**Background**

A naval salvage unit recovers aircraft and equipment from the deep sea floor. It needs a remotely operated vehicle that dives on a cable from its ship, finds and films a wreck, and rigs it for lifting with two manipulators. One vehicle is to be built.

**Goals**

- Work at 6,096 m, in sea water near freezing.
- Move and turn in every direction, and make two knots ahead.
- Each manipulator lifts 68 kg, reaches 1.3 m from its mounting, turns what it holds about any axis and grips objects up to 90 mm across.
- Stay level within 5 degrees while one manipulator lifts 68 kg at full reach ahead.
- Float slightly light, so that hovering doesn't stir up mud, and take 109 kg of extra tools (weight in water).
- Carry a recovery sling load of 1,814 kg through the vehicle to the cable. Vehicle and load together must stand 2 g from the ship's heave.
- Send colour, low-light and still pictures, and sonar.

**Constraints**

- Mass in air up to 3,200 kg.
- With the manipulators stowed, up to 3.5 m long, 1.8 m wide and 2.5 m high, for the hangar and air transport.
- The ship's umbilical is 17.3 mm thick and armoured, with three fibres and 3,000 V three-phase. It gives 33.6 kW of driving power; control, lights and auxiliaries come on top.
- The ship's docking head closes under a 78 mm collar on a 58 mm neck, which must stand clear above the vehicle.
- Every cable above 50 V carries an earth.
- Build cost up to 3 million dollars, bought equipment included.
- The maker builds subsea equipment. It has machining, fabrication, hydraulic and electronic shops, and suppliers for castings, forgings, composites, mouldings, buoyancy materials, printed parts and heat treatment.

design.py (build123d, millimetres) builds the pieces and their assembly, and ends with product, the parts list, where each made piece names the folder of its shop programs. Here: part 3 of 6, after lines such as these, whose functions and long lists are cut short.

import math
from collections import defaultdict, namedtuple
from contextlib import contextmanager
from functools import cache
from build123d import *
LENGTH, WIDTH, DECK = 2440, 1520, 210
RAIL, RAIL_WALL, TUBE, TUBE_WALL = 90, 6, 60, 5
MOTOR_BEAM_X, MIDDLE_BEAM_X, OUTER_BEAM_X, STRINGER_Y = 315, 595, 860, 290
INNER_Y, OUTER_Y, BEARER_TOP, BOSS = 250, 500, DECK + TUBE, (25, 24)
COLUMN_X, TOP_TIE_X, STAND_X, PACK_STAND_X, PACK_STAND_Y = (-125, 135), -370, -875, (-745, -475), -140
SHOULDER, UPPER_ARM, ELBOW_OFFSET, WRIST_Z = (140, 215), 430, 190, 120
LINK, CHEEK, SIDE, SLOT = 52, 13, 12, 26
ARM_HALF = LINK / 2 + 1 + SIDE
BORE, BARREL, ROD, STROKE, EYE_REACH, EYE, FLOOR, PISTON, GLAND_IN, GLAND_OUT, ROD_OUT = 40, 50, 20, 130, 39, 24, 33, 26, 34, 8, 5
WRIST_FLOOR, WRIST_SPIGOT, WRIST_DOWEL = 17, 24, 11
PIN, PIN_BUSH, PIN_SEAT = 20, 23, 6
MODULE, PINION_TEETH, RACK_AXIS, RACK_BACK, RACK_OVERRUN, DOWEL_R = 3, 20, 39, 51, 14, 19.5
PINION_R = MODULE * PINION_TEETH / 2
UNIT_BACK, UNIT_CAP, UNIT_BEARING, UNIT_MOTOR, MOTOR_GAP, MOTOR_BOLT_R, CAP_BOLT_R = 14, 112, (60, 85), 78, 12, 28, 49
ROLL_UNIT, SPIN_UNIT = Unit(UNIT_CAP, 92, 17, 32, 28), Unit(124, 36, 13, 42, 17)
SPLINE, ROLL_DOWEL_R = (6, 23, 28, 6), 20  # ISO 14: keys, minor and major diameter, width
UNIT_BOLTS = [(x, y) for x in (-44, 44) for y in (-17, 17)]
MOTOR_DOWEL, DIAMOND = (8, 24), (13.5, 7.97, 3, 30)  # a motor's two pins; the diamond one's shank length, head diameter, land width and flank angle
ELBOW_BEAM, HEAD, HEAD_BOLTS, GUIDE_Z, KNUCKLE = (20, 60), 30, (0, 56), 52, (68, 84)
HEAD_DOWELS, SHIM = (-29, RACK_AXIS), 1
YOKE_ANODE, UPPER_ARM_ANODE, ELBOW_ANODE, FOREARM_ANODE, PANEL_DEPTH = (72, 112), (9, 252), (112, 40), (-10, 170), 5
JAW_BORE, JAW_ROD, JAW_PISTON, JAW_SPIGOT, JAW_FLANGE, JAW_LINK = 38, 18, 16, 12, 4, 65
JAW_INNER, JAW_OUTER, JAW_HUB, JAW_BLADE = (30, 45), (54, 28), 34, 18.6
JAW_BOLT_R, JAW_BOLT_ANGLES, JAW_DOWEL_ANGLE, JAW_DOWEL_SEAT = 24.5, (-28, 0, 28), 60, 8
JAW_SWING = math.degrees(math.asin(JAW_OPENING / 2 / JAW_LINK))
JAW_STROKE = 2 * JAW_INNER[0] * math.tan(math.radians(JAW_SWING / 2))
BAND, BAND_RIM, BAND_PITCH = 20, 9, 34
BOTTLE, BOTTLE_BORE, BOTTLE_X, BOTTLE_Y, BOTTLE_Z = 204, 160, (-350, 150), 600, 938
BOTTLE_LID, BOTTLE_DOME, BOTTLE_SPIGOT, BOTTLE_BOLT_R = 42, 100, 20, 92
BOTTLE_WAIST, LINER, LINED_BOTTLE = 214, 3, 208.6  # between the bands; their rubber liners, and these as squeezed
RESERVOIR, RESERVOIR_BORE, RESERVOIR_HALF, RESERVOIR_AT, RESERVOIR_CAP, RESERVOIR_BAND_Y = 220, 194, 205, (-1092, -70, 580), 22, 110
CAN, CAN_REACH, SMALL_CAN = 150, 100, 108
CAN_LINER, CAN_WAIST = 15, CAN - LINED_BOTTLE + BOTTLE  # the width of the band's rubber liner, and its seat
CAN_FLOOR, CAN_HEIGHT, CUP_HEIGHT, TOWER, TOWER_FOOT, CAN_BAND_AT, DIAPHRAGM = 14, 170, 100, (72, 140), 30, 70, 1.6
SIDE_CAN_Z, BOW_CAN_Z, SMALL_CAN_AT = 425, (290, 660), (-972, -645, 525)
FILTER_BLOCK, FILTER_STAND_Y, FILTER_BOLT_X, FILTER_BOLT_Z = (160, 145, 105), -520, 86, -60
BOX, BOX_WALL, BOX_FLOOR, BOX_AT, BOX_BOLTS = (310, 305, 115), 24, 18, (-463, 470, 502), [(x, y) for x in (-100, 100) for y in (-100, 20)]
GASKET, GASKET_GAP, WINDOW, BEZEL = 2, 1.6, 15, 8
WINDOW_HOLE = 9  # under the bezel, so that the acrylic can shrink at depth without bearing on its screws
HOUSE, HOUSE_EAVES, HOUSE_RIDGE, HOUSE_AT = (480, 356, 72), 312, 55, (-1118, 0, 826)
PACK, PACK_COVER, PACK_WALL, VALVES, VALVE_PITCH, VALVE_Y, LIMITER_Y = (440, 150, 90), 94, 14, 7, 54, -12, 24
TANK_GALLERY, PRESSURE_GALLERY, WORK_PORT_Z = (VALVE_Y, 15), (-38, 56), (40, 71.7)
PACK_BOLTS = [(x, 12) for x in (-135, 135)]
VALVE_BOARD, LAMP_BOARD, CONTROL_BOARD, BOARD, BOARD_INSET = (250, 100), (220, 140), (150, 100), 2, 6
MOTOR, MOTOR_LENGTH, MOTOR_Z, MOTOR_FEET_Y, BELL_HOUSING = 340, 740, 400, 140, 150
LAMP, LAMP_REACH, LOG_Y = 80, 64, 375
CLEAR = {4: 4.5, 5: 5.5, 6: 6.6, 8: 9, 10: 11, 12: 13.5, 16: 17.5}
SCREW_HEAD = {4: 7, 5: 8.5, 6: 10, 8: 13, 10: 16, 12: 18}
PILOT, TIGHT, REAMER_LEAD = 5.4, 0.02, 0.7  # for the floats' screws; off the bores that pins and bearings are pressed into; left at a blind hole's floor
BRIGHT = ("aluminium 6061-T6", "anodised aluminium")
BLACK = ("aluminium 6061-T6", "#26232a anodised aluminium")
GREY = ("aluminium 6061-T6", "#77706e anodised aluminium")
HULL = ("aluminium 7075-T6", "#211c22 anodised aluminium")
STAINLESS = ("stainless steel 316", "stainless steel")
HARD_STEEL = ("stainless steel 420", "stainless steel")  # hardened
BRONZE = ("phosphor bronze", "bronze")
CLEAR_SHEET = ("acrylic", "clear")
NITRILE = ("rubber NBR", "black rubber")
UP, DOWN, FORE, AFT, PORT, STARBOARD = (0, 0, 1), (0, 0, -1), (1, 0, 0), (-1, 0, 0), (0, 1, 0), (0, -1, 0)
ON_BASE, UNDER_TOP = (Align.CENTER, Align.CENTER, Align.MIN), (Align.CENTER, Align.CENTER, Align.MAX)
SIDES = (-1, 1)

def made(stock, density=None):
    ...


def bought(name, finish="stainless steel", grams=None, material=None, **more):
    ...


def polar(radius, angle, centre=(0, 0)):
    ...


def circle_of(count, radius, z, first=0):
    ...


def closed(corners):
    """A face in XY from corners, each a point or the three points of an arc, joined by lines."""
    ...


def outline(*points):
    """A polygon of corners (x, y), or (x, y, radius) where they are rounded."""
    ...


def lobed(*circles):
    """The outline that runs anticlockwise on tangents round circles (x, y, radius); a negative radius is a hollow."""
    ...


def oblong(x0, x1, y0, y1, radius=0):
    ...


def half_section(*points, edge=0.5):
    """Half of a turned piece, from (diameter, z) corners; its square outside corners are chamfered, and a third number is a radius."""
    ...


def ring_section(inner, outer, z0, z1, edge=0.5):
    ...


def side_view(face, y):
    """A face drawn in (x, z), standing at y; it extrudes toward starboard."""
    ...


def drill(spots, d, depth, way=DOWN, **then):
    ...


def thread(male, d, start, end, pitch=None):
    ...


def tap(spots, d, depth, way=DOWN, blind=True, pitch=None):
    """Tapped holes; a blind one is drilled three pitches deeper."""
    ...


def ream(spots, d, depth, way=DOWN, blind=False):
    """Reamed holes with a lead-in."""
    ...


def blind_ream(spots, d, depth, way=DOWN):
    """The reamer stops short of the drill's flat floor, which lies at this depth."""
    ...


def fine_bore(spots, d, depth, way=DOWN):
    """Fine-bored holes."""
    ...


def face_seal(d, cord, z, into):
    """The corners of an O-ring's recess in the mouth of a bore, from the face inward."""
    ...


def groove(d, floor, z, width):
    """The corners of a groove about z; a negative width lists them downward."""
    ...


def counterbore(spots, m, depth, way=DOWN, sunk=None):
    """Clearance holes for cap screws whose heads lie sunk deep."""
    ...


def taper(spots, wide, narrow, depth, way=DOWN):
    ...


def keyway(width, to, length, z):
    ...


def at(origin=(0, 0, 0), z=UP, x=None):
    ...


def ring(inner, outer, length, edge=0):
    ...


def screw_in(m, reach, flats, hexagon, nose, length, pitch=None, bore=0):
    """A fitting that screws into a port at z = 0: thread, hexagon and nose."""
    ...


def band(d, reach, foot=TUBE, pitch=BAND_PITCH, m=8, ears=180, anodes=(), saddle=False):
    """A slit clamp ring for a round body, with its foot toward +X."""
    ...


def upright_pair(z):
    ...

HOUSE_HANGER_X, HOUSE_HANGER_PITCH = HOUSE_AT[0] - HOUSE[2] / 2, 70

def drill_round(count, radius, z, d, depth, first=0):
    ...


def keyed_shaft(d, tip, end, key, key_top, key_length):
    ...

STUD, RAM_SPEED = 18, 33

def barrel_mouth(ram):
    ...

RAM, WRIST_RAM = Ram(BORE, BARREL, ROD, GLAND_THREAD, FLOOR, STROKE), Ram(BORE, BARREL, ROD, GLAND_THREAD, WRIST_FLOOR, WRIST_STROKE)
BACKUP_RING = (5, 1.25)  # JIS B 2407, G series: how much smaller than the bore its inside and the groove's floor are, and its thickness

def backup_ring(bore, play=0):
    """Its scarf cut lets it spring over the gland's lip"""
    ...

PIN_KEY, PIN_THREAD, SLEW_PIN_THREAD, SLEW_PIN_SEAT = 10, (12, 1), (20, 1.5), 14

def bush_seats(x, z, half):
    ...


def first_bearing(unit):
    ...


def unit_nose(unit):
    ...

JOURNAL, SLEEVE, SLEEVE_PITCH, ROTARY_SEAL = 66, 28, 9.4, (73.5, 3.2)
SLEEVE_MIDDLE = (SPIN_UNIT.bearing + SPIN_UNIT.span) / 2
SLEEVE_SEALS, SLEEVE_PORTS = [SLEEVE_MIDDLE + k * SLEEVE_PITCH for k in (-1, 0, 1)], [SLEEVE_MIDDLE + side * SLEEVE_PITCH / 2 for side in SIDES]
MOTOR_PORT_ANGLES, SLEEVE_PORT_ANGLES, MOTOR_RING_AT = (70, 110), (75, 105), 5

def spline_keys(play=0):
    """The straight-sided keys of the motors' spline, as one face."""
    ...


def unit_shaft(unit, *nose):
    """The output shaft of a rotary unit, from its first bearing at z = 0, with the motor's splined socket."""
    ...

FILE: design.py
@made(STAINLESS)
def make_roll_shaft():
    nose = unit_nose(ROLL_UNIT)
    with BuildPart() as part:
        unit_shaft(ROLL_UNIT, (19.96, nose), (19.96, nose + 3), (0, nose + 3))
        tap(circle_of(4, 21, nose, 45), 8, 16)
        blind_ream(circle_of(2, ROLL_DOWEL_R, nose), 8 - TIGHT, 10 + REAMER_LEAD)
    return part.part


SPINDLE_NOSE, JAW_GALLERY = unit_nose(SPIN_UNIT), 24
JAW_BOLTS = [polar(JAW_BOLT_R, turn + angle) for turn in (0, 180) for angle in JAW_BOLT_ANGLES]  # class A4-80; they hold the gland, and two dowels take the wrist's torque
JAW_FLOOR, JAW_CROSS_HOLE = SPINDLE_NOSE - JAW_SPIGOT - JAW_STROKE - JAW_PISTON, SPINDLE_NOSE - JAW_SPIGOT - 2.5
SPINDLE_PLUGS = [((0, JAW_GALLERY, SPINDLE_NOSE), DOWN), ((0, UNIT_BEARING[0] / 2, JAW_CROSS_HOLE), STARBOARD)]


@made(STAINLESS)
def make_spindle():
    """Turns the jaw, and is the barrel of its cylinder; expander plugs close the drillings to the rod's side."""
    with BuildPart() as part:
        unit_shaft(SPIN_UNIT, (JAW_BORE, SPINDLE_NOSE), (JAW_BORE, JAW_FLOOR), (0, JAW_FLOOR))
        tap([(x, y, SPINDLE_NOSE) for x, y in JAW_BOLTS], 6, 15)
        blind_ream(circle_of(2, JAW_BOLT_R, SPINDLE_NOSE, JAW_DOWEL_ANGLE), 6 - TIGHT, JAW_DOWEL_SEAT + REAMER_LEAD)
        drill([(0, -JOURNAL / 2, SLEEVE_PORTS[0])], 3, 15, PORT)
        drill([(0, JOURNAL / 2, SLEEVE_PORTS[1])], 3, JOURNAL / 2 - JAW_GALLERY + 0.4, STARBOARD)
        for (spot, way), depth in zip(SPINDLE_PLUGS, (SPINDLE_NOSE - SLEEVE_PORTS[1] + 2, 12)):
            drill([spot], 4, 4.4, way)
            drill([spot], 3.3, depth, way)
    return part.part


@made(BRONZE)
def make_oil_sleeve():
    """Feeds the jaw's oil into the turning spindle. Two ring grooves lie inside between three rotary seals, and outside between three O-rings, so it goes in at any angle"""
    z0, z1, inside, outside = SLEEVE_MIDDLE - SLEEVE / 2, SLEEVE_MIDDLE + SLEEVE / 2, JOURNAL + 0.08, UNIT_BEARING[1] + 0.02
    floor, levels = UNIT_BEARING[1] - 3.2, sorted(SLEEVE_SEALS + SLEEVE_PORTS)
    outer = [corner for z in levels for corner in groove(outside, floor, z, 2.6)]
    inner = [corner for z in reversed(levels) for corner in (groove(inside, ROTARY_SEAL[0], z, -ROTARY_SEAL[1]) if z in SLEEVE_SEALS else groove(inside, JOURNAL + 2, z, -3))]
    with BuildPart() as part:
        revolve(half_section((inside, z0), (outside, z0), *outer, (outside, z1), (inside, z1), *inner, edge=0))
        for z, angle in zip(SLEEVE_PORTS, SLEEVE_PORT_ANGLES):
            drill([(*polar(floor / 2, angle), z)], 2.5, 8, (*polar(-1, angle), 0))
        for z, way in ((z1, DOWN), (z0, UP)):  # drains the outer bearing
            drill([(0, -38.8, z)], 2, SLEEVE / 2, way)
    return part.part


@bought("rotary seal 66 x 73.5 x 3.2, PTFE ring on an NBR energiser, 300 bar", "black rubber", 4, "rubber NBR")
def make_rotary_seal():
    return ring(JOURNAL - 0.6, ROTARY_SEAL[0] + 0.4, 2.8, 0.6)


def unit_motor(unit):
    with BuildPart() as part:
        revolve(half_section((0, 0), (UNIT_MOTOR, 0), (UNIT_MOTOR, unit.motor), (SPLINE[2] + 0.2, unit.motor), (SPLINE[2] + 0.2, 20.2), (36.2, 20.2), (36.2, 12), (0, 12)))
        tap(circle_of(2, MOTOR_BOLT_R, 0), 6, 14, UP, blind=False)
        drill(circle_of(2, MOTOR_BOLT_R, 0, 90), 8.03, 10.5, UP)
        for angle in MOTOR_PORT_ANGLES:
            drill([(*polar(UNIT_MOTOR / 2, angle), unit.motor / 2)], 14, 1, (*polar(-1, angle), 0))
            tap([(*polar(UNIT_MOTOR / 2 - 1, angle), unit.motor / 2)], 10, 10, (*polar(-1, angle), 0), blind=False, pitch=1)
    return part.part


def unit_motor_shaft(unit):
    tip = unit.motor + 1.5 + unit.spline
    with BuildPart() as part:
        revolve(half_section((0, 12.2), (36, 12.2), (36, 20), (SPLINE[2], 20), (SPLINE[2], unit.motor), (SPLINE[1] - 0.05, unit.motor), (SPLINE[1] - 0.05, tip), (0, tip)))
        extrude(Plane.XY.offset(unit.motor + 1) * spline_keys(0.05), unit.spline, dir=UP)
    return part.part


VANE_ACTUATOR = "subsea hydraulic vane actuator 270 deg, 353 N m at 207 bar, 300 N m continuous, M10x1 ports, spline ISO 14 6x23x28"
ORBITAL_MOTOR = "subsea hydraulic orbital motor 60 cm3, 170 N m at 207 bar, M10x1 ports, spline ISO 14 6x23x28"


@bought(VANE_ACTUATOR, grams=2480)
def make_roll_actuator():
    return unit_motor(ROLL_UNIT)


@bought(VANE_ACTUATOR, grams=510)
def make_roll_actuator_shaft():
    return unit_motor_shaft(ROLL_UNIT)


@bought(ORBITAL_MOTOR, grams=1080)
def make_spin_motor():
    return unit_motor(SPIN_UNIT)


@bought(ORBITAL_MOTOR, grams=190)
def make_spin_motor_shaft():
    return unit_motor_shaft(SPIN_UNIT)


@bought("hardened martensitic stainless diamond locating pin 8 x 24, shank 8 m6, head 7.97 with 3 mm lands", grams=8.4)
def make_diamond_pin():
    """Its lands face along X, square to the line to the round dowel, so it shares the motor's torque and leaves the holes' distance free"""
    (d, length), (shank, head, land, flank) = MOTOR_DOWEL, DIAMOND
    slope = math.tan(math.radians(flank))
    ridge = (land + slope * math.sqrt(head ** 2 - land ** 2)) / 2
    with BuildPart() as part:
        revolve(half_section((0, 0), (d, 0), (d, shank), (head, shank), (head, length), (0, length), edge=d / 20))
        for side in SIDES:
            relief = outline((0, side * ridge), (d / 2, side * (ridge - slope * d / 2)), (d / 2, side * d), (-d / 2, side * d), (-d / 2, side * (ridge - slope * d / 2)))
            extrude(Plane.XY.offset(shank) * relief, length - shank, dir=UP, mode=Mode.SUBTRACT)
    return part.part


ROLLER_BEARING = "tapered roller bearing 32912, 60 x 85 x 17, 75 kN static"


@bought(ROLLER_BEARING, grams=170)
def make_roll_bearing_inner():
    return ring(60, 74, ROLL_UNIT.bearing)


@bought(ROLLER_BEARING, grams=110)
def make_roll_bearing_outer():
    return ring(74.2, 85, ROLL_UNIT.bearing)


@bought("ball bearing 61912, 60 x 85 x 13, stainless", grams=75)
def make_unit_bearing_inner():
    return ring(60, 68.5, SPIN_UNIT.bearing)


@bought("ball bearing 61912, 60 x 85 x 13, stainless", grams=125)
def make_unit_bearing_outer():
    return ring(68.7, 85, SPIN_UNIT.bearing)


@bought("pressure-rated rotary shaft seal 60 x 72 x 8, 5 bar, FKM", "black rubber", 16, "rubber FKM")
def make_unit_seal():
    return ring(60, 72, 7.5)


HEAD_Z = SHOULDER[1] + UPPER_ARM + ELBOW_BEAM[0] - first_bearing(ROLL_UNIT) - unit_nose(ROLL_UNIT) - WRIST_Z  # above the wrist's axis
HEAD_BACK, HEAD_FRONT = -38, 66
RACK_TOP = HEAD_Z - HEAD - barrel_mouth(WRIST_RAM) - GLAND_OUT - ROD_OUT


@made(BRIGHT)
def make_forearm_head():
    half = ARM_HALF - SIDE
    with BuildPart() as part:
        extrude(oblong(HEAD_BACK, HEAD_FRONT, -half, half, 3), -HEAD)
        ream([(0, 0, 0)], 20, 4)
        counterbore(circle_of(4, 21, -HEAD, 45), 8, HEAD, UP)
        ream(circle_of(2, ROLL_DOWEL_R, 0), 8.02, 11)
        ream([(RACK_AXIS, 0, -HEAD)], WRIST_SPIGOT, WRIST_SPIGOT + 0.5, UP)
        ream([(x, half, WRIST_DOWEL - HEAD) for x in HEAD_DOWELS], 10 - TIGHT, 2 * half, STARBOARD)
        for side in SIDES:
            tap([(x, side * half, -HEAD / 2) for x in HEAD_BOLTS], 8, 14, (0, -side, 0))
    return part.part


GUIDE_X = 58.5
GUIDE_BOLTS = [(GUIDE_X, GUIDE_Z + z) for z in (-10, 10)]


def forearm_side(tapped):
    """Two dowels through the head, one of them through the cylinder's spigot too, and one through the guide locate the plates and take their load; the screws only clamp"""
    with BuildPart() as part:
        with BuildSketch():
            add(lobed((0, 0, 34), (HEAD_FRONT - 6, GUIDE_Z - 16, 6), (HEAD_FRONT - 6, GUIDE_Z + 18, 6), (40, 130, -25), (40, HEAD_Z - 85, -25), (HEAD_FRONT - 6, HEAD_Z - HEAD + 4, 6), (HEAD_FRONT - 4, HEAD_Z - 4, 4), (HEAD_BACK + 4, HEAD_Z - 4, 4)))
        extrude(amount=SIDE)
        drill([(x, HEAD_Z - HEAD / 2, SIDE) for x in HEAD_BOLTS], CLEAR[8], SIDE)
        drill([(x, z, SIDE) for x, z in GUIDE_BOLTS], CLEAR[6], SIDE)
        inside, outward = (0, UP) if tapped else (SIDE, DOWN)
        ream([(x, HEAD_Z - HEAD + WRIST_DOWEL, inside) for x in HEAD_DOWELS], 10, SIDE, outward)
        ream([(GUIDE_X, GUIDE_Z, inside)], 8, SIDE, outward)
        if tapped:
            tap([(*FOREARM_ANODE, SIDE)], 6, SIDE, blind=False)
            ream([(0, 0, 0)], PIN, PIN_SEAT, UP)
            tap([(0, 0, SIDE)], PIN_THREAD[0], SIDE - PIN_SEAT, blind=False, pitch=PIN_THREAD[1])
        else:
            ream([(0, 0, 0)], PIN, SIDE, UP)
    return part.part


@made(("aluminium 6061-T6", "#b9ad92 anodised aluminium"))
def make_reamed_forearm_plate():
    return forearm_side(False)


@made(("aluminium 6061-T6", "#b9ad92 anodised aluminium"))
def make_tapped_forearm_plate():
    return forearm_side(True)


@made(BRONZE)
def make_rack_guide():
    half = ARM_HALF - SIDE
    with BuildPart() as part:
        extrude(side_view(oblong(RACK_BACK + 0.1, HEAD_FRONT, GUIDE_Z - 17, GUIDE_Z + 17, 1), half), 2 * half)
        for side in SIDES:
            tap([(x, side * half, z) for x, z in GUIDE_BOLTS], 6, 11, (0, -side, 0))
        ream([(GUIDE_X, half, GUIDE_Z)], 8 - TIGHT, 2 * half, STARBOARD)
    return part.part


BACKLASH, TOOTH_PITCH, RACK_GAPS = 0.15, math.pi * MODULE, range(-1, 13)


@made(HARD_STEEL)
def make_rack():
    """The wrist's axis lies at the origin when the rod is in; the teeth face it."""
    tip, root, slope = PINION_R - MODULE, PINION_R + 1.25 * MODULE, math.tan(math.radians(20))
    with BuildPart() as part:
        with BuildSketch(Plane.XZ):
            add(oblong(tip, RACK_BACK, -RACK_OVERRUN - 2, RACK_TOP))
            for k in RACK_GAPS:
                add(outline(*[(x, k * TOOTH_PITCH + side * (TOOTH_PITCH / 4 + (PINION_R - x) * slope)) for x, side in ((tip, -1), (root, -1), (root, 1), (tip, 1))]), mode=Mode.SUBTRACT)
        extrude(amount=EYE / 2, both=True)
        tap([(RACK_AXIS, 0, RACK_TOP)], 14, STUD + 2)
    return part.part


@made(HARD_STEEL)
def make_pinion():
    base, root, tip = PINION_R * math.cos(math.radians(20)), PINION_R - 1.25 * MODULE, PINION_R + MODULE
    involute = lambda r: math.tan(math.acos(base / r)) - math.acos(base / r)
    half_tooth = lambda r: math.degrees((TOOTH_PITCH / 4 - BACKLASH / 2) / PINION_R + involute(PINION_R) - involute(max(r, base)))
    corners = []
    for k in range(PINION_TEETH):
        middle = 360 * k / PINION_TEETH
        for side in SIDES:
            flank = [Vector(polar(r, middle + side * half_tooth(r))) for r in (base, PINION_R, tip)]
            foot = [Vector(polar(root, middle + side * half_tooth(root)))]
            corners += [foot, flank] if side < 0 else [flank[::-1], foot]
    with BuildPart() as part:
        extrude(closed(corners), SLOT / 2 - 0.1, both=True)
        drill([(0, 0, SLOT / 2)], 20.2, SLOT)
        drill(circle_of(2, DOWEL_R, SLOT / 2), 8.05, SLOT)
    return part.part


@made(BRIGHT)
def make_knuckle():
    """The hand's fork, along Z from the wrist's axis; two dowels key the pinion to it."""
    half, (near, far) = LINK / 2, KNUCKLE
    with BuildPart() as part:
        extrude(side_view(lobed((0, 0, 30), (30, far, 0), (-30, far, 0)), half), LINK)
        extrude(side_view(oblong(-40, 40, -40, near), SLOT / 2), SLOT, mode=Mode.SUBTRACT)
        extrude(Plane.XY.offset(near) * oblong(-56, 56, -half, half, 8), far - near)
        bush_seats(0, 0, half)
        ream([(0, half, side * DOWEL_R) for side in SIDES], 8, LINK, STARBOARD)
        counterbore([(x, y, near) for x, y in UNIT_BOLTS], 8, far - near, UP)
        ream([(0, 0, far)], 24, 4)
    return part.part


# ---------------------------------------------------------------- Arm: parallel jaw, along Z from the back of its body

@made(BRONZE)
def make_jaw_gland():
    with BuildPart() as part:
        revolve(half_section((JAW_ROD, -JAW_SPIGOT), (JAW_BORE - 0.06, -JAW_SPIGOT), (JAW_BORE - 0.06, -9), (33, -9), (33, BACKUP_RING[1] - 5), (JAW_BORE - 0.06, BACKUP_RING[1] - 5), (JAW_BORE - 0.06, 0), (60, 0), (60, JAW_FLANGE), (25.95, JAW_FLANGE),
                             (25.95, JAW_FLANGE + 3), (JAW_ROD, JAW_FLANGE + 3), (JAW_ROD, 1 + BACKUP_RING[1]), (23, 1 + BACKUP_RING[1]), (23, -3), (JAW_ROD, -3), edge=0.3))
        drill([(x, y, JAW_FLANGE) for x, y in JAW_BOLTS], CLEAR[6], JAW_FLANGE)
        drill(circle_of(2, JAW_BOLT_R, JAW_FLANGE, JAW_DOWEL_ANGLE), 6.2, JAW_FLANGE)
    return part.part


JAW_PIN = JAW_INNER[1] + JAW_STROKE / 2 + JAW_FLANGE + JAW_SPIGOT + JAW_PISTON  # from the piston's back


@made(HARD_STEEL)
def make_jaw_rod():
    piston = JAW_BORE - 0.08
    with BuildPart() as part:
        revolve(half_section((0, 0), (24, 0), (24, 3), (piston, 3), (piston, 6 - BACKUP_RING[1]), (33, 6 - BACKUP_RING[1]), (33, 10 + BACKUP_RING[1]), (piston, 10 + BACKUP_RING[1]), (piston, JAW_PISTON - 3), (24, JAW_PISTON - 3), (24, JAW_PISTON),
                             (JAW_ROD - 0.05, JAW_PISTON), (JAW_ROD - 0.05, JAW_PIN + 14), (0, JAW_PIN + 14)))
        fine_bore([(0, JAW_ROD / 2, JAW_PIN)], 10 - TIGHT, JAW_ROD, STARBOARD)
    return part.part


@bought("scarf-cut back-up ring 33 x 38 x 1.25, turned to size, PEEK", "#b9a98c plastic", 0.46, "PEEK", flexible=True)
def make_jaw_backup_ring():
    """One lies on each side of the piston's O-ring, and one behind the gland's"""
    return backup_ring(JAW_BORE, 0.04)


@bought("scarf-cut back-up ring 18 x 23 x 1.25, turned to size, PEEK", "#b9a98c plastic", 0.27, "PEEK", flexible=True)
def make_jaw_rod_backup_ring():
    return backup_ring(JAW_ROD + BACKUP_RING[0])


JAW_FLOOR_Z, JAW_HALF, SHOE, SHOE_SLOT = 15, 30, (14, 7.5), (20.5, 42.5)


@made(STAINLESS)
def make_jaw_body():
    (x1, z1), (x2, z2) = JAW_INNER, JAW_OUTER
    with BuildPart() as part:
        extrude(side_view(lobed((-32, 0, 0), (32, 0, 0), (x2, z2, 13), (x1, z1, 13), (-x1, z1, 13), (-x2, z2, 13)), JAW_HALF), 2 * JAW_HALF)
        extrude(side_view(oblong(-80, 80, JAW_FLOOR_Z, 80), JAW_HUB / 2 + 0.25), JAW_HUB + 0.5, mode=Mode.SUBTRACT)
        drill([(0, 0, 0)], JAW_ROD + 1, JAW_FLOOR_Z, UP)
        ream([(0, 0, 0)], 26, 4, UP)
        counterbore([(x, y, JAW_FLOOR_Z) for x, y in JAW_BOLTS], 6, JAW_FLOOR_Z)
        blind_ream(circle_of(2, JAW_BOLT_R, 0, JAW_DOWEL_ANGLE), 6.02, JAW_DOWEL_SEAT + 1 + REAMER_LEAD, UP)
        ream([(side * x, JAW_HALF, z) for side in SIDES for x, z in (JAW_INNER, JAW_OUTER)], 10 - TIGHT, 2 * JAW_HALF, STARBOARD)
        drill([(0, JAW_HALF, z1)], 11, 2 * JAW_HALF, STARBOARD)
    return part.part


def jaw_link(tail):
    with BuildPart() as part:
        extrude(side_view(lobed((0, 0, 10.5), (0, JAW_LINK, 10.5)), JAW_BLADE / 2), JAW_BLADE)
        with Locations(at(z=PORT)):
            Cylinder(11, JAW_HUB)
        if tail:
            lever, half = lobed((0, 0, 10), (24, 0, 17.5), (39, -5, 8), (39, 5, 8), (24, 0, 17.5)), SHOE[0] / 2 + 0.1
            for face, mode in ((lever, Mode.ADD), (oblong(*SHOE_SLOT, -half, half, 3.1), Mode.SUBTRACT)):
                extrude(side_view(face.rotate(Axis.Z, 180 + JAW_SWING / 2), JAW_HUB / 2), (JAW_HUB - JAW_BLADE) / 2, mode=mode)
        drill([(0, JAW_HUB / 2, z) for z in (0, JAW_LINK)], 10.1, JAW_HUB, STARBOARD)
    return part.part


@made(HARD_STEEL)
def make_inner_link():
    return jaw_link(True)


@made(BRONZE)
def make_jaw_shoe():
    """Turns on the rod's cross pin and slides in the slot of an inner link"""
    half, thick = SHOE[0] / 2, SHOE[1]
    with BuildPart() as part:
        extrude(oblong(-half, half, -half, half, 1), thick)
        fine_bore([(0, 0, thick)], 10.05, thick)
    return part.part


@made(STAINLESS)
def make_outer_link():
    return jaw_link(False)


FINGER_PIN = (JAW_OUTER[0] - JAW_INNER[0], JAW_OUTER[1] - JAW_INNER[1])
FINGER = 52


@made(STAINLESS)
def make_finger():
    face, half = 0.02 - JAW_INNER[0], 15
    with BuildPart() as part:
        with BuildSketch(Plane.XZ):
            add(lobed((0, 0, 12), (*FINGER_PIN, 12), (face + 8, FINGER - 3, 3), (face, FINGER, 0), (face, 14, 0)))
            with Locations((face, 30)):
                Circle(6, mode=Mode.SUBTRACT)  # takes a wire or a shackle's pin
        extrude(amount=half, both=True)
        extrude(side_view(oblong(-60, 60, -60, 12.5), JAW_BLADE / 2 + 0.2), JAW_BLADE + 0.4, mode=Mode.SUBTRACT)
        ream([(x, half, z) for x, z in ((0, 0), FINGER_PIN)], 10, 2 * half, STARBOARD)
    return part.part


# ---------------------------------------------------------------- Power unit

MOTOR_FACE_X, MOTOR_SOCKET_Z, MOTOR_OIL_Y = -MOTOR_LENGTH / 2, 110, (-110, -60)
MOTOR_PORTS_ROUND = (((-300, MOTOR / 2 - 1, 0), PORT), ((300, 0, MOTOR / 2 - 1), UP))  # oil for the bell housing, and the bleed
PUMP_BOLTS, PUMP_PILOT, MOTOR_PILOT, BELL_BOLT_R, BELL = 73, 101.6, 130, 115, 180  # SAE B: 101.6 pilot, two bolts at 146
BELL_PORTS = [((*polar(BELL / 2 - 2, angle), BELL_HOUSING / 2), (*polar(1, angle), 0)) for angle in (180, 90)]  # oil at the side, the bleed on top


MOTOR_UNIT, PUMP_UNIT = "oil-filled subsea motor 33.6 kW, 3,000 V three-phase, 1,750 rpm", "pressure-compensated piston pump 48 cm3, 207 bar, SAE B two-bolt"


@bought(MOTOR_UNIT, "#55585c paint", 202000)
def make_pump_motor():
    half, feet = MOTOR_LENGTH / 2, DECK - MOTOR_Z
    with BuildPart() as part:
        with Locations(at(z=FORE)):
            Cylinder(MOTOR / 2, MOTOR_LENGTH)
        fillet(part.edges().filter_by(GeomType.CIRCLE), 15)
        for side in SIDES:
            extrude(Plane.YZ.offset(side * MOTOR_BEAM_X - 35) * outline((-165, feet), (165, feet), (165, feet + 20), (105, feet + 20), (105, -110), (-105, -110), (-105, feet + 20), (-165, feet + 20)), 70)
        with Locations(at((-half, 0, 0), AFT)):
            Cylinder(MOTOR_PILOT / 2, 4, align=ON_BASE)
        drill([(-half - 4, 0, 0)], 42.2, 204.2, FORE)
        drill([(x * MOTOR_BEAM_X, y * MOTOR_FEET_Y, feet + 20) for x in SIDES for y in SIDES], CLEAR[12], 20)
        tap([(-half, y, z) for y, z, _ in circle_of(4, BELL_BOLT_R, 0, 45)], 12, 24, FORE, blind=False)
        tap([(half, 0, MOTOR_SOCKET_Z)], 20, 16, AFT, blind=False)
        tap([(half, y, 0) for y in MOTOR_OIL_Y], 14, 14, AFT, blind=False)
        for spot, way in MOTOR_PORTS_ROUND:
            drill([spot], 24, 2, way)
            tap([spot], 14, 14, -Vector(way), blind=False)
    return part.part


@bought(MOTOR_UNIT, grams=2900)
def make_pump_motor_rotor():
    return keyed_shaft(42, 70, -200, 11.97, 24, 40)


@made(GREY)
def make_bell_housing():
    """Stands full of the motor's compensated oil, between an O-ring at each pilot, so that neither shaft seal nor wall bears the depth."""
    bore = MOTOR_PILOT + 0.1
    with BuildPart() as part:
        revolve(half_section(*reversed(face_seal(bore, 2, 0, 1)), (260, 0), (260, 18), (BELL, 18), (BELL, BELL_HOUSING), *face_seal(PUMP_PILOT, 2, BELL_HOUSING, -1),
                             (PUMP_PILOT, BELL_HOUSING - 24), (bore, BELL_HOUSING - 24)))
        for spot, way in BELL_PORTS:
            drill([Vector(spot) + Vector(way) * 2], 24, 2, -Vector(way))
            tap([spot], 14, 12, -Vector(way))
            drill([spot], 8, (BELL - bore) / 2, -Vector(way))
        drill(circle_of(4, BELL_BOLT_R, 18, 45), CLEAR[12], 18)
        tap(circle_of(2, PUMP_BOLTS, BELL_HOUSING), 12, 22)
    return part.part


@bought("flexible jaw coupling 42 / 22.2, keyed, 325 N m", "#8d9094 paint", 2100)
def make_coupling():
    with BuildPart() as part:
        revolve(half_section((42, 20), (95, 20), (95, 120), (22.2, 120), (22.2, 78), (0, 78), (0, 70), (42, 70)))
        keyway(12, 24.3, 50, 20)
        keyway(6.35, 14.2, 42, 78)
    return part.part


PUMP_PORTS, PUMP_END, PUMP_END_PORTS = ((150, -30), (150, 30)), 235, (0, 32)  # at the end: charge inlet and case drain


@bought(PUMP_UNIT, "#2c3a5a paint", 21150)
def make_pump():
    with BuildPart() as part:
        extrude(lobed((PUMP_BOLTS, 0, 16), (0, 0, 62), (-PUMP_BOLTS, 0, 16), (0, 0, 62)), 16)
        revolve(half_section((0, -9), (101.55, -9), (101.55, 0), (110, 16), (110, 60), (124, 70), (124, PUMP_END - 10), (104, PUMP_END), (0, PUMP_END)))
        extrude(Plane.XY.offset(115) * oblong(-60, 60, -85, 105, 12), 75)
        revolve(half_section((0, -9), (22.4, -9), (22.4, 49.8), (70.4, 49.8), (70.4, 100.2), (0, 100.2)), mode=Mode.SUBTRACT)
        drill(circle_of(2, PUMP_BOLTS, 16), CLEAR[12], 16)
        tap([(x, 105, z) for z, x in PUMP_PORTS], 20, 16, STARBOARD, blind=False)
        tap([(0, y, PUMP_END) for y in PUMP_END_PORTS], 14, 14, blind=False)
    return part.part


@bought(PUMP_UNIT, grams=1850)
def make_pump_shaft():
    with BuildPart() as part:
        add(keyed_shaft(22.18, -70, 100, 6.32, 13.9, 32))
        revolve(ring_section(0, 70, 50, 100))  # the cylinder block
    return part.part


CHARGE_PUMP_END = 290


@bought("subsea charge pump unit 230 V 1.1 kW, 15 bar, 20 L/min, with relief valve", "#33303a paint", 26000)
def make_charge_pump():
    with BuildPart() as part:
        revolve(half_section((0, 0), (120, 0), (CAN, 20), (CAN, 480), (CAN - 20, 500), (CAN - 20, 545), (104, 560), (104, 600), (0, 600), edge=2))
        extrude(Plane.XY.offset(600) * oblong(-52, 52, -50, 50, 10), 75)
        revolve(ring_section(CAN - 10, CAN + 6, 388, 400, edge=1))  # the motor's flange
        with Locations(*[at((x * CAN / 2, y * CAN / 2, 445), (x, y, 0)) for x, y, _ in circle_of(6, 1, 0)], *[at((x * 36, y * 34, 675)) for x in SIDES for y in SIDES]):
            Cylinder(7, 10)  # bolt heads
        tap([(x, 50, 638) for x in (-22, 22)], 14, 12, STARBOARD, blind=False)
        tap([(0, 30, 0)], 14, 14, UP, blind=False)
    return part.part


@made(BRIGHT)
def make_can_band():
    return band(CAN, CAN_REACH)


@made(BRIGHT)
def make_reservoir_band():
    return band(RESERVOIR, STAND_X - TUBE / 2 - RESERVOIR_AT[0], ears=-90)


@made(GREY)
def make_bottle_band():
    return band(LINED_BOTTLE, BOTTLE_Y - INNER_Y - TUBE / 2, ears=90)


@bought("rubber clamp liner 20 x 3, NBR, cut from the roll", "black rubber", 48, "rubber NBR")
def make_band_liner():
    """Squeezed by 0.65, it still grips when the sea has taken 0.26 off the bottle's radius"""
    return ring(BOTTLE - 0.4, BOTTLE - 0.4 + 2 * LINER, BAND)


@bought("rubber clamp liner 15 x 3, NBR, cut from the roll", "black rubber", 25, "rubber NBR")
def make_can_liner():
    """Squeezed by 0.65, it still grips when depth and cold have taken 0.35 off the acetal body's radius"""
    return ring(CAN_WAIST - 0.4, CAN_WAIST - 0.4 + 2 * LINER, CAN_LINER)


@made(BRIGHT)
def make_lamp_band():
    return band(LAMP, LAMP_REACH)

# ---------------------------------------------------------------- Reservoir and compensators: a spring holds the oil 0.4 bar above the sea

RESERVOIR_BOLT_R, RESERVOIR_PISTON_AT, RESERVOIR_PISTON, SPRING_SEAT = (RESERVOIR + RESERVOIR_BORE) / 4, -10, 114, (164, 8)
SPIGOT_SEAL, PISTON_SEAL, PISTON_CROWN, RESERVOIR_PORTS = -11, 13, 12, (0, 50)
RESERVOIR_RIM, RESERVOIR_SCREWS = (188, RESERVOIR_CAP + 3), circle_of(4, 62, RESERVOIR_CAP, 45)


def shell(outside, bore, length, bolts, bolt_r, rib=(), tapped=15):
    with BuildPart() as part:
        revolve(half_section((bore + 2, 0), (outside, 0), *rib, (outside, length), (bore + 2, length), (bore, length - 3), (bore, 3)))
        tap(circle_of(bolts, bolt_r, length, 45), 6, tapped)
        tap(circle_of(bolts, bolt_r, 0, 45), 6, tapped, UP)
    return part.part


def spigot(bore):
    """The corners of an end cap's spigot with its groove for a 5 mm O-ring, from the axis to the flange at z = 0."""
    fit = bore - 0.1
    return [(0, -BOTTLE_SPIGOT), (fit, -BOTTLE_SPIGOT), (fit, SPIGOT_SEAL - 3), (bore - 8, SPIGOT_SEAL - 3), (bore - 8, SPIGOT_SEAL + 3), (fit, SPIGOT_SEAL + 3), (fit, 0)]


@made(("aluminium 6061-T6", "#4a4f6e anodised aluminium"))
def make_reservoir_shell():
    return shell(RESERVOIR, RESERVOIR_BORE, 2 * RESERVOIR_HALF, 6, RESERVOIR_BOLT_R, groove(RESERVOIR, RESERVOIR + 4, RESERVOIR_HALF, 14), tapped=17)


@made(("aluminium 6061-T6", "#5e4c3e anodised aluminium"))
def make_reservoir_cap():
    with BuildPart() as part:
        seat, floor, (dish, rim) = SPRING_SEAT[0], SPRING_SEAT[1] - BOTTLE_SPIGOT, RESERVOIR_RIM
        revolve(half_section((0, floor), (seat, floor), (seat, -BOTTLE_SPIGOT), *spigot(RESERVOIR_BORE)[1:], (RESERVOIR + 4, 0), (RESERVOIR + 4, rim), (dish, rim), (dish, RESERVOIR_CAP), (0, RESERVOIR_CAP)))
        counterbore(circle_of(6, RESERVOIR_BOLT_R, rim, 45), 6, rim, sunk=rim - RESERVOIR_CAP + 7)
        tap(RESERVOIR_SCREWS, 5, 12)
        tap([(x, 0, RESERVOIR_CAP) for x in RESERVOIR_PORTS], 20, 15)
        drill([(x, 0, RESERVOIR_CAP) for x in RESERVOIR_PORTS], 14, RESERVOIR_CAP - floor)
    return part.part


@made(("acetal (POM)", "white plastic"))
def make_reservoir_piston():
    fit = RESERVOIR_BORE - 1.4  # still free at 70 C and swollen with water
    with BuildPart() as part:
        revolve(half_section((0, 0), (fit, 0), (fit, PISTON_SEAL - 3), (RESERVOIR_BORE - 8, PISTON_SEAL - 3), (RESERVOIR_BORE - 8, PISTON_SEAL + 3), (fit, PISTON_SEAL + 3), (fit, RESERVOIR_PISTON),
                             (SPRING_SEAT[0], RESERVOIR_PISTON), (SPRING_SEAT[0], PISTON_CROWN), (0, PISTON_CROWN)))
    return part.part


RESERVOIR_SPRING = (11, 158, 5, RESERVOIR_HALF - BOTTLE_SPIGOT + SPRING_SEAT[1] - RESERVOIR_PISTON_AT - PISTON_CROWN, 380)  # wire, outside, coils, fitted, free
CAN_SPRING, SMALL_CAN_SPRING = (6, 92, 7, 130, 310), (4.5, 58, 10, 75, 205)
SPRING_WIRE = ("stainless steel 304", "stainless steel")


def coil_spring(wire, outside, coils, fitted, free):
    return ring(outside - 2 * wire, outside, fitted, 0)


@made(SPRING_WIRE)
def make_reservoir_spring():
    return coil_spring(*RESERVOIR_SPRING)


@made(SPRING_WIRE)
def make_compensator_spring():
    return coil_spring(*CAN_SPRING)


@made(SPRING_WIRE)
def make_small_spring():
    return coil_spring(*SMALL_CAN_SPRING)


# As filled: the piston's top, its skirt, and the diaphragm's fold from the rim. Both strokes are 101 mm: 1.23 L in the large one, 0.53 L in the small
CAN_PISTONS = {CAN: (CAN_FLOOR + CAN_SPRING[3] + 10, 55, -50), SMALL_CAN: (CAN_FLOOR + SMALL_CAN_SPRING[3] + 10, 62, -80)}
CUP_Z = CAN_HEIGHT + DIAPHRAGM
CUP_PORTS = {CAN: ((0, 0, CUP_HEIGHT), (50, 0, CUP_HEIGHT)), SMALL_CAN: ((0, 16, TOWER[1]), (0, -16, TOWER[1]))}  # the bleed and relief valve, then the hose


def can_body(d, stem=False):
    foot = [(0, -18), (20, -18), (20, -3), (17.6, -3), (17.6, 0)] if stem else [(0, 0)]
    rings = [(d + 14, 0), (d + 14, 22), (d, 26), (d, 62), (d + 18, 64), (d + 18, 104), (d, 106)] if stem else [(d - 4, 0), (d - 4, 16), (d, 18), (d, 36), (d - 5, 38), (d - 5, 46), (d, 48), *groove(d, CAN_WAIST, CAN_BAND_AT, BAND)]
    with BuildPart() as part:
        revolve(half_section(*foot, *rings, (d, CAN_HEIGHT - 16), (d + 12, CAN_HEIGHT - 16), (d + 12, CAN_HEIGHT), (d - 20, CAN_HEIGHT), (d - 20, CAN_FLOOR), (0, CAN_FLOOR)))
        thread(True, d + 12, (0, 0, CAN_HEIGHT - 16), (0, 0, CAN_HEIGHT), 2)
        if stem:
            thread(True, 20, (0, 0, -3), (0, 0, -18))
        drill_round(2, d / 2, 31, 8, 14, 60)  # the sea's way in, below the diaphragm's lowest fold
    return part.part


def cup_rim(d):
    return [(d - 20, 0), (d + 8, 0), (d + 8, 8), (d - 4, 8)]


def can_nut(d):
    low = -DIAPHRAGM - 14
    with BuildPart() as part:
        revolve(half_section((d + 12, low), (d + 24, low), (d + 24, 14), (d - 3, 14), (d - 3, 8), (d + 12.6, 8), (d + 12.6, 1), (d + 12, 1)))
        thread(False, d + 12, (0, 0, low), (0, 0, 1), 2)
    return part.part


def can_piston(d):
    skirt = CAN_PISTONS[d][1]
    with BuildPart() as part:
        revolve(half_section((0, 0), (d - 32, 0, 4), (d - 32, -skirt), (d - 46, -skirt), (d - 46, -10), (0, -10)))
    return part.part


def can_diaphragm(d):
    """Rolls between piston and wall; its rim lies on the body at z = 0."""
    top, fold = CAN_PISTONS[d][0] - CAN_HEIGHT, CAN_PISTONS[d][2]
    with BuildPart() as part:
        revolve(half_section((0, top), (d - 32, top), (d - 32, fold), (d - 20, fold), (d - 20, 0), (d + 8, 0), (d + 8, 2), (d - 23, 2), (d - 23, fold + 1.5), (d - 29, fold + 1.5), (d - 29, top + 1.5), (0, top + 1.5), edge=0))
    return part.part


IVORY, AMBER = ("acetal (POM)", "#e6dfc8 plastic"), ("PC", "#b8861c plastic")


@made(IVORY)
def make_compensator_body():
    return can_body(CAN)


@made(AMBER)
def make_compensator_cup():
    with BuildPart() as part:
        revolve(half_section(*cup_rim(CAN), (CAN - 4, CUP_HEIGHT, 6), (0, CUP_HEIGHT), (0, CUP_HEIGHT - 14), (CAN - 20, CUP_HEIGHT - 14)))
        tap(CUP_PORTS[CAN], 14, 14, blind=False)
    return part.part


@made(BRIGHT)
def make_compensator_nut():
    return can_nut(CAN)


@made(IVORY)
def make_compensator_piston():
    return can_piston(CAN)


@bought("rolling diaphragm 130 x 118, NBR", "black rubber", 95, "rubber NBR")
def make_diaphragm():
    return can_diaphragm(CAN)


@made(BRIGHT)
def make_small_body():
    return can_body(SMALL_CAN, stem=True)


@made(("PC", "#b9ad7c plastic"))
def make_small_cup():
    wide, high = TOWER
    with BuildPart() as part:
        revolve(half_section(*cup_rim(SMALL_CAN), (SMALL_CAN - 4, 34), (wide, 42), (wide, high, 6), (0, high), (0, high - 14), (wide - 18, high - 14), (wide - 18, TOWER_FOOT), (SMALL_CAN - 20, TOWER_FOOT)))
        tap(CUP_PORTS[SMALL_CAN], 14, 14, blind=False)
    return part.part


@made(BRIGHT)
def make_small_nut():
    return can_nut(SMALL_CAN)


@made(IVORY)
def make_small_piston():
    return can_piston(SMALL_CAN)


@bought("rolling diaphragm 88 x 76, NBR", "black rubber", 55, "rubber NBR")
def make_small_diaphragm():
    return can_diaphragm(SMALL_CAN)


FILTER_Y = FILTER_STAND_Y - TUBE / 2 - SMALL_CAN_AT[1]  # the block's back, from the small compensator's axis
FILTER_AT, FILTER_BACK, FILTER_PORTS = (10, 55), -50, (-45, -78)  # the ports: outlet aft, inlet forward
FILTER_RING, MAIN_RELIEF_X, SPILL_Z = 36, 68, -19.5


@made(BLACK)
def make_filter_block():
    """The inlet opens into the ring round the filter's spigot, the outlet only into the bore above it; the small compensator stands on it at the origin.
    The main relief valve's nose lies over the inlet, and its side spills to the pump's return."""
    wide, deep, high = FILTER_BLOCK
    with BuildPart() as part:
        extrude(oblong(FILTER_BACK, FILTER_BACK + wide, FILTER_Y - deep, FILTER_Y, 12), -high)
        tap([(0, 0, 0)], 20, 20)
        tap([(FILTER_BOLT_X, FILTER_Y, z) for _, z in upright_pair(FILTER_BOLT_Z)], 8, 18, STARBOARD)
        tap([(*FILTER_AT, -high)], 36, 16, UP, blind=False, pitch=2)
        drill([(*FILTER_AT, -high)], 34, FILTER_RING, UP)
        fine_bore([(*FILTER_AT, FILTER_RING - high)], 18, 34, UP)
        for x, way, z in zip((FILTER_BACK, FILTER_BACK + wide), (FORE, AFT), FILTER_PORTS):
            tap([(x, FILTER_AT[1], z)], 20, 14, way)
            drill([(x, FILTER_AT[1], z)], 14, abs(FILTER_AT[0] - x), way)
        cavities([(MAIN_RELIEF_X, FILTER_AT[1], 0)], TWO_WAY, 12, FILTER_PORTS[1])
        tap([(FILTER_BACK + wide, FILTER_AT[1], SPILL_Z)], 20, 14, AFT)
        drill([(FILTER_BACK + wide, FILTER_AT[1], SPILL_Z)], 8, FILTER_BACK + wide - MAIN_RELIEF_X - 4, AFT)
    return part.part


@bought("screw-in pressure filter 3 micron, 250 bar, 90 L/min, M36x2, coaxial ports, sealed outlet spigot 18", "#26232a paint", 1900)
def make_filter():
    with BuildPart() as part:
        add(screw_in(36, 14, 56, 16, 62, 120, 2))
        revolve(half_section((0, -FILTER_RING - 12), (17.96, -FILTER_RING - 12), (17.96, -14), (0, -14)))
        for inner, outer, mouth in ((0, 13, -FILTER_RING - 12), (19, 30, -14)):  # the element stands between the two
            revolve(ring_section(inner, outer, mouth, 105, edge=0), mode=Mode.SUBTRACT)
    return part.part


# ---------------------------------------------------------------- Valve packs, inside: Z from the manifold's back

VALVE_X = [(k - (VALVES - 1) / 2) * VALVE_PITCH for k in range(VALVES)]
COVER_BOLTS = [(x, side * (PACK[1] - PACK_WALL) / 2) for x in (-189, -81, 81, 189) for side in SIDES]
PACK_SOCKETS, PACK_SOCKET_Z, COVER_GRIP = (-36, 0, 36), 56, 35
# The cover's port that lies highest in each pack takes the bleed valve; the other two are plugged
PACK_BLEEDS = {"thruster pack": ((0, PACK[1] / 2, PACK_SOCKET_Z), PORT), "starboard pack": ((-PACK[0] / 2, 0, 24), AFT), "port pack": ((PACK[0] / 2, 0, 24), FORE)}


VALVE_FEED, VALVE_PLUGS = (-114, -22), [(30 * (k - (VALVES - 1) / 2), 32) for k in range(VALVES)]
LAMP_FEED, LAMP_PLUGS = (-80, -60), [(22 * k - 50, -50) for k in range(7)]
CONTROL_FEED, CONTROL_PLUGS = (66, 10), [(-56, -38), (36, -38)]


def board_holes(size, y=0):
    return [(i * (size[0] / 2 - BOARD_INSET), y + j * (size[1] / 2 - BOARD_INSET)) for i in ((-1, 0, 1) if size[0] > 200 else SIDES) for j in SIDES]


def bare_board(size):
    with BuildPart() as part:
        extrude(oblong(-size[0] / 2, size[0] / 2, -size[1] / 2, size[1] / 2), BOARD)
        drill([(x, y, BOARD) for x, y in board_holes(size)], 4.3, BOARD)
    return part.part


@made(("FR4", "green"))
def make_valve_board():
    return bare_board(VALVE_BOARD)


@made(("FR4", "green"))
def make_distribution_board():
    return bare_board(LAMP_BOARD)


@made(("FR4", "green"))
def make_control_board():
    return bare_board(CONTROL_BOARD)


# Size 10 cartridge cavities, 7/8-14 UNF, with the 15 degree O-ring seat of SAE J1926 and a 30 degree lead-in to each land
CARTRIDGE_THREAD, CARTRIDGE_SEAT, LAND_LEAD = (22.2, 1.814), (23.9, 3.2), 0.6
# The drilled mouth, then diameter and depth of each sealing land
FOUR_WAY, TWO_WAY = ((20.4, 22.2), (19.05, 38.1), (17.48, 54), (15.88, 63.5)), ((20.4, 23.8), (15.88, 33.3))


def cavities(mouths, steps, nose, floor):
    """Each has a drilling from its nose down to the floor."""
    (d, pitch), (seat, seat_depth) = CARTRIDGE_THREAD, CARTRIDGE_SEAT
    spots = lambda depth: [(x, y, z - depth) for x, y, z in mouths]
    tap(spots(seat_depth), d, 11.5, blind=False, pitch=pitch)
    drill(mouths, *steps[0])
    taper(mouths, seat, d, seat_depth)
    for (_, start), (land, end) in zip(steps, steps[1:]):
        fine_bore(spots(start), land, end - start)
        taper(spots(start), land + 2 * LAND_LEAD, land, LAND_LEAD / math.tan(math.radians(30)))
    drill(spots(steps[-1][1]), nose, mouths[0][2] - steps[-1][1] - floor)


@made(GREY)
def make_manifold():
    """Down each valve's cavity lie A, P, B and, at the nose, T, with a sealing land between each two. P comes from its gallery by a cross
    drilling that a test point closes. A and B leave at +Y; on the way both pass through the section's relief valve, whose nose spills to the
    tank gallery by a cross drilling that an expander plug closes."""
    long, wide, thick = PACK
    with BuildPart() as part:
        extrude(oblong(-long / 2, long / 2, -wide / 2, wide / 2, 8), thick)
        cavities([(x, VALVE_Y, thick) for x in VALVE_X], FOUR_WAY, 14, TANK_GALLERY[1])
        cavities([(x, LIMITER_Y, thick) for x in VALVE_X], FOUR_WAY, 14, TANK_GALLERY[1] - 4)
        for d, depth in ((7, 8), (6.3, wide / 2 - VALVE_Y - 4)):
            drill([(x, wide / 2, TANK_GALLERY[1]) for x in VALVE_X], d, depth, STARBOARD)
        for side in SIDES:
            mouths = [(side * long / 2, y, z) for y, z in (TANK_GALLERY, PRESSURE_GALLERY)]
            tap(mouths, 20, 14, (-side, 0, 0), blind=False)
            drill(mouths, 18.5, long / 2, (-side, 0, 0))
        for y, heights, way in ((wide / 2, WORK_PORT_Z, STARBOARD), (-wide / 2, PRESSURE_GALLERY[1:], PORT)):
            mouths = [(x, y, z) for x in VALVE_X for z in heights]
            tap(mouths, 14, 12, way)
            drill(mouths, 6.3, abs(y - VALVE_Y) - 4, way)
        drill([(x, y, 0) for x, y in COVER_BOLTS], SCREW_HEAD[6] + 1, thick - COVER_GRIP, UP)
        drill([(x, y, thick) for x, y in COVER_BOLTS], CLEAR[6], COVER_GRIP)
        tap([(x, y, 0) for x, y in PACK_BOLTS], 10, 18, UP)
        tap([(x, y, thick) for x, y in board_holes(VALVE_BOARD)], 4, 7)
    return part.part


@made(GREY)
def make_pack_cover():
    long, wide, _ = PACK
    with BuildPart() as part:
        extrude(oblong(-long / 2, long / 2, -wide / 2, wide / 2, 8), PACK_COVER)
        extrude(oblong(PACK_WALL - long / 2, long / 2 - PACK_WALL, PACK_WALL - wide / 2, wide / 2 - PACK_WALL, 16), PACK_COVER - 8, mode=Mode.SUBTRACT)
        tap([(x, y, 0) for x, y in COVER_BOLTS], 6, 15, UP)
        tap([(-long / 2, y, PACK_SOCKET_Z) for y in PACK_SOCKETS], 14, PACK_WALL, FORE, blind=False)
        for spot, way in PACK_BLEEDS.values():
            tap([spot], 14, PACK_WALL, -Vector(way), blind=False)
    return part.part


def gasket(face, bolts):
    with BuildPart() as part:
        extrude(face, GASKET)
        drill([(x, y, GASKET) for x, y in bolts], CLEAR[6], GASKET)
    return part.part


@made(NITRILE)
def make_pack_gasket():
    long, wide, _ = PACK
    return gasket(oblong(-long / 2, long / 2, -wide / 2, wide / 2, 8) - oblong(PACK_WALL - long / 2, long / 2 - PACK_WALL, PACK_WALL - wide / 2, wide / 2 - PACK_WALL, 16), COVER_BOLTS)


def cartridge(steps, lands, head):
    """A screw-in cartridge whose sleeve fills each land of its cavity over the length given, and is waisted at the ports between; its outer O-ring fills the seat."""
    (screw, pitch), (seat, seat_depth), sleeve = CARTRIDGE_THREAD, CARTRIDGE_SEAT, []
    for (_, start), (d, _), land in zip(steps, steps[1:], lands):
        sleeve += [(d - 0.04, -start - 0.5), (d - 0.04, -start - land), (d - 3, -start - land), (d - 3, -start - land - 7)]
    with BuildPart() as part:
        revolve(half_section((0, head), (20, head), (20, 0), (seat - 0.05, 0), (screw, 0.1 - seat_depth), (screw, -14), (17, -14), (17, sleeve[0][1]), *sleeve[:-2], (0, sleeve[-3][1]), edge=0))
        with BuildSketch():
            RegularPolygon(13.5, 6, major_radius=False)
        extrude(amount=8)
        thread(True, screw, (0, 0, -seat_depth), (0, 0, -14), pitch)
    return part.part


@bought("proportional 4/3 cartridge valve, size 10 four-way cavity 7/8-14 UNF, with its seals and load checks, 250 bar, 25 L/min, coils 24 V 0.81 A", "#30343a paint", 420)
def make_valve():
    with BuildPart() as part:
        add(cartridge(FOUR_WAY, (8, 8, 8), 12))
        revolve(half_section((0, 10), (36, 10), (36, 32), (30, 32), (30, 34), (36, 34), (36, 56), (18, 56), (18, 60), (0, 60)))
    return part.part


@bought("adjustable work-port relief cartridge, A and B to T with anti-cavitation checks, size 10 four-way cavity 7/8-14 UNF, with its seals, 70 to 250 bar", grams=210)
def make_relief_valve():
    return cartridge(FOUR_WAY, (8, 8, 8), 36)


@bought("pilot-operated relief cartridge set to 230 bar, 110 L/min, size 10 two-way cavity 7/8-14 UNF, with its seals", grams=170)
def make_main_relief_valve():
    return cartridge(TWO_WAY, (8,), 36)


# ---------------------------------------------------------------- Oil-filled boxes: Z from the back

def box_face(inset, radius):
    return oblong(inset - BOX[0] / 2, BOX[0] / 2 - inset, inset - BOX[1] / 2, BOX[1] / 2 - inset, radius)


def house_corners(inset):
    half, high = HOUSE[0] / 2, HOUSE[1]
    slope = math.atan2(high - HOUSE_EAVES, half - HOUSE_RIDGE)
    right = [(half - inset, inset), (half - inset, HOUSE_EAVES - inset * (1 - math.sin(slope)) / math.cos(slope)), (HOUSE_RIDGE - inset * math.tan(slope / 2), high - inset)]
    return right + [(-x, y) for x, y in reversed(right)]


def house_face(inset, radius):
    return outline(*[(*corner, radius) for corner in house_corners(inset)])


def along(corners, counts):
    """Points spread evenly along each side of a polygon."""
    return [(a[0] + (b[0] - a[0]) * k / n, a[1] + (b[1] - a[1]) * k / n) for a, b, n in zip(corners, corners[1:] + corners[:1], counts) for k in range(n)]


BOX_LID_BOLTS = along([(i * (BOX[0] - BOX_WALL - 4) / 2, j * (BOX[1] - BOX_WALL - 4) / 2) for i, j in ((-1, -1), (1, -1), (1, 1), (-1, 1))], (3, 3, 3, 3))
HOUSE_LID_BOLTS = along(house_corners(BOX_WALL / 2 + 2), (4, 3, 1, 3, 4, 5))
BOX_TOP_PORTS, BOX_FORE_PORTS, BOX_AFT_PORTS = (-100, 20), (-80, 0), (-90, -30, 30, 90)
BOX_PORT_Z, TERMINAL_BOLTS = 62, [(x, y) for x in (-110, 50) for y in (-70, 100)]
BOX_SIDE_SCREWS = [(-BOX[0] / 2, 44 * (k - 2.5), z) for k in range(6) for z in (30, 88)]  # for cable clips
EARTH_STUD, FUSE_HOLDERS, FUSE_HOLDER = (104, 102), TERMINAL_BOLTS[1::-1], (32, 76)  # the primary's holder, then the secondary's
BOX_BLEED, HOUSE_BLEED = (85, BOX[1] / 2, BOX_PORT_Z), (0, HOUSE[1] - BOX_WALL - 8, 0)  # in the roof, and in the back just under the ridge
HOUSE_PORTS, HOUSE_PORT_Y, TRANSFORMER = [44 * (k - 4.5) for k in range(10)], 55, 220


@made(BLACK)
def make_junction_box():
    wide, high, deep = BOX
    with BuildPart() as part:
        extrude(box_face(0, 8), deep)
        extrude(Plane.XY.offset(BOX_FLOOR) * box_face(BOX_WALL, 22), deep, mode=Mode.SUBTRACT)
        tap([(x, y, deep) for x, y in BOX_LID_BOLTS], 6, 18)
        tap([(x, y, 0) for x, y in BOX_BOLTS], 8, 12, UP)
        tap([(x, y, BOX_FLOOR) for x, y in TERMINAL_BOLTS], 4, 7)
        tap([(0, 0, BOX_FLOOR)], 8, 11)
        tap([(*EARTH_STUD, BOX_FLOOR)], 6, 11)
        tap([(x, high / 2, BOX_PORT_Z) for x in BOX_TOP_PORTS], 20, BOX_WALL, STARBOARD, blind=False)
        tap([(wide / 2, y, BOX_PORT_Z) for y in BOX_FORE_PORTS], 20, BOX_WALL, AFT, blind=False)
        tap([(-wide / 2, y, BOX_PORT_Z) for y in BOX_AFT_PORTS], 14, BOX_WALL, FORE, blind=False)
        tap([BOX_BLEED], 14, BOX_WALL, STARBOARD, blind=False)
        tap(BOX_SIDE_SCREWS, 5, 12, FORE)
    return part.part


def lid(face, thick, bolts, hole=CLEAR[6]):
    with BuildPart() as part:
        extrude(face, thick)
        drill([(x, y, thick) for x, y in bolts], hole, thick)
    return part.part


@made(NITRILE)
def make_box_gasket():
    return gasket(box_face(0, 8) - box_face(BOX_WALL, 22), BOX_LID_BOLTS)


@made(CLEAR_SHEET)
def make_box_window():
    return lid(box_face(0, 8), WINDOW, BOX_LID_BOLTS, WINDOW_HOLE)


@made(("aluminium 6061-T6", "#d9c9bb anodised aluminium"))
def make_box_bezel():
    return lid(box_face(0, 8) - box_face(30, 25), BEZEL, BOX_LID_BOLTS)


@made(("phenolic laminate", "#c8401e plastic"))
def make_terminal_plate():
    with BuildPart() as part:
        extrude(oblong(-122, 62, -84, 114, 6), 8)
        drill([(x, y, 8) for x, y in TERMINAL_BOLTS], CLEAR[4], 8)
        tap([(x, y, 8) for x, y in TERMINALS], 8, 8, blind=False)
    return part.part


TERMINALS = [(20, y) for y in (-30, 20, 70)]


@bought("insulated stud terminal 3.3 kV, M8", "#e8761c plastic", 45)
def make_stud_terminal():
    return screw_in(8, 7, 26, 26, 10, 42)


@bought("earth stud M6 with serrated washer and nuts, brass", "brass", 25)
def make_earth_stud():
    return screw_in(6, 9, 13, 6, 12, 34)


@bought("two-pole fuse holder for use in oil, with 3.6 kV 2 A fuses", "#e6dfc8 plastic", 110)
def make_primary_fuse():
    return screw_in(4, 6, 24, 5, *FUSE_HOLDER)


@bought("two-pole fuse holder for use in oil, with 250 V 12 A fuses and a 30 mA earth-leakage trip", "#30343a plastic", 110)
def make_secondary_fuse():
    return screw_in(4, 6, 24, 5, *FUSE_HOLDER)


@bought("toroidal transformer 3,000 V to 230 V, 2.5 kVA, potted centre, earthed screen", "#7a4a26 plastic", 21000)
def make_transformer():
    with BuildPart() as part:
        revolve(half_section((9, 0), (TRANSFORMER, 0, 16), (TRANSFORMER, 88, 16), (30, 88), (30, 51), (9, 51), edge=0))
    return part.part


@made(("aluminium 6061-T6", "#4a3c48 anodised aluminium"))
def make_telemetry_box():
    _, high, deep = HOUSE
    with BuildPart() as part:
        extrude(house_face(0, 8), deep)
        extrude(Plane.XY.offset(BOX_FLOOR) * house_face(BOX_WALL, 16), deep, mode=Mode.SUBTRACT)
        tap([(x, y, deep) for x, y in HOUSE_LID_BOLTS], 6, 18)
        tap([(side * HOUSE_HANGER_PITCH / 2, high, deep / 2) for side in SIDES], 10, 16, STARBOARD)
        tap([(x, y, BOX_FLOOR) for x, y in board_holes(LAMP_BOARD, high / 2)], 4, 7)
        tap([(x, HOUSE_PORT_Y, 0) for x in HOUSE_PORTS] + [HOUSE_BLEED], 14, BOX_FLOOR, UP, blind=False)
    return part.part


@made(NITRILE)
def make_telemetry_gasket():
    return gasket(house_face(0, 8) - house_face(BOX_WALL, 16), HOUSE_LID_BOLTS)


@made(CLEAR_SHEET)
def make_telemetry_window():
    return lid(house_face(0, 8), WINDOW, HOUSE_LID_BOLTS, WINDOW_HOLE)


@made(BRIGHT)
def make_telemetry_bezel():
    return lid(house_face(0, 8) - house_face(32, 20), BEZEL, HOUSE_LID_BOLTS)


# ---------------------------------------------------------------- One-atmosphere bottles for 62 MPa, inside

BOTTLE_PORTS, FIBRE_PORT, MAINS_PORT, LID_EARTH, DOME_GRIP = circle_of(6, 52, BOTTLE_LID, 30), 1, 4, (30, -56), 37
CHASSIS, CHASSIS_BEND, CHASSIS_FOOT, CHASSIS_SIZE = 4, 5, 36, (112, 420)
CHASSIS_BOLTS = [(x, 6) for x in (-18, 18)]
CHASSIS_Y = -18  # its underside, from the bottle's axis
BOARD_ON_CHASSIS, MODULES, MODULE_BOLTS = 130, (130, 320), (-70, 70)
HEAT_BAR, HEAT_BAR_EAR, HEAT_BAR_BOLTS, DOME_FLOOR, TRANSDUCER = (80, 36, 215), 14, (-54, 54), 45, 55
FUSE_BLOCK, FUSE_BLOCK_BOLTS = (52, 34, 90), (-33, 33)


@made(HULL)
def make_bottle():
    """The shoulders of its waist lie between the two bands and keep it from sliding."""
    aft, fore = COLUMN_X
    return shell(BOTTLE, BOTTLE_BORE, BOTTLE_X[1] - BOTTLE_X[0], 4, BOTTLE_BOLT_R, groove(BOTTLE, BOTTLE_WAIST, (aft + fore) / 2 - BOTTLE_X[0], fore - aft - BAND - 1))
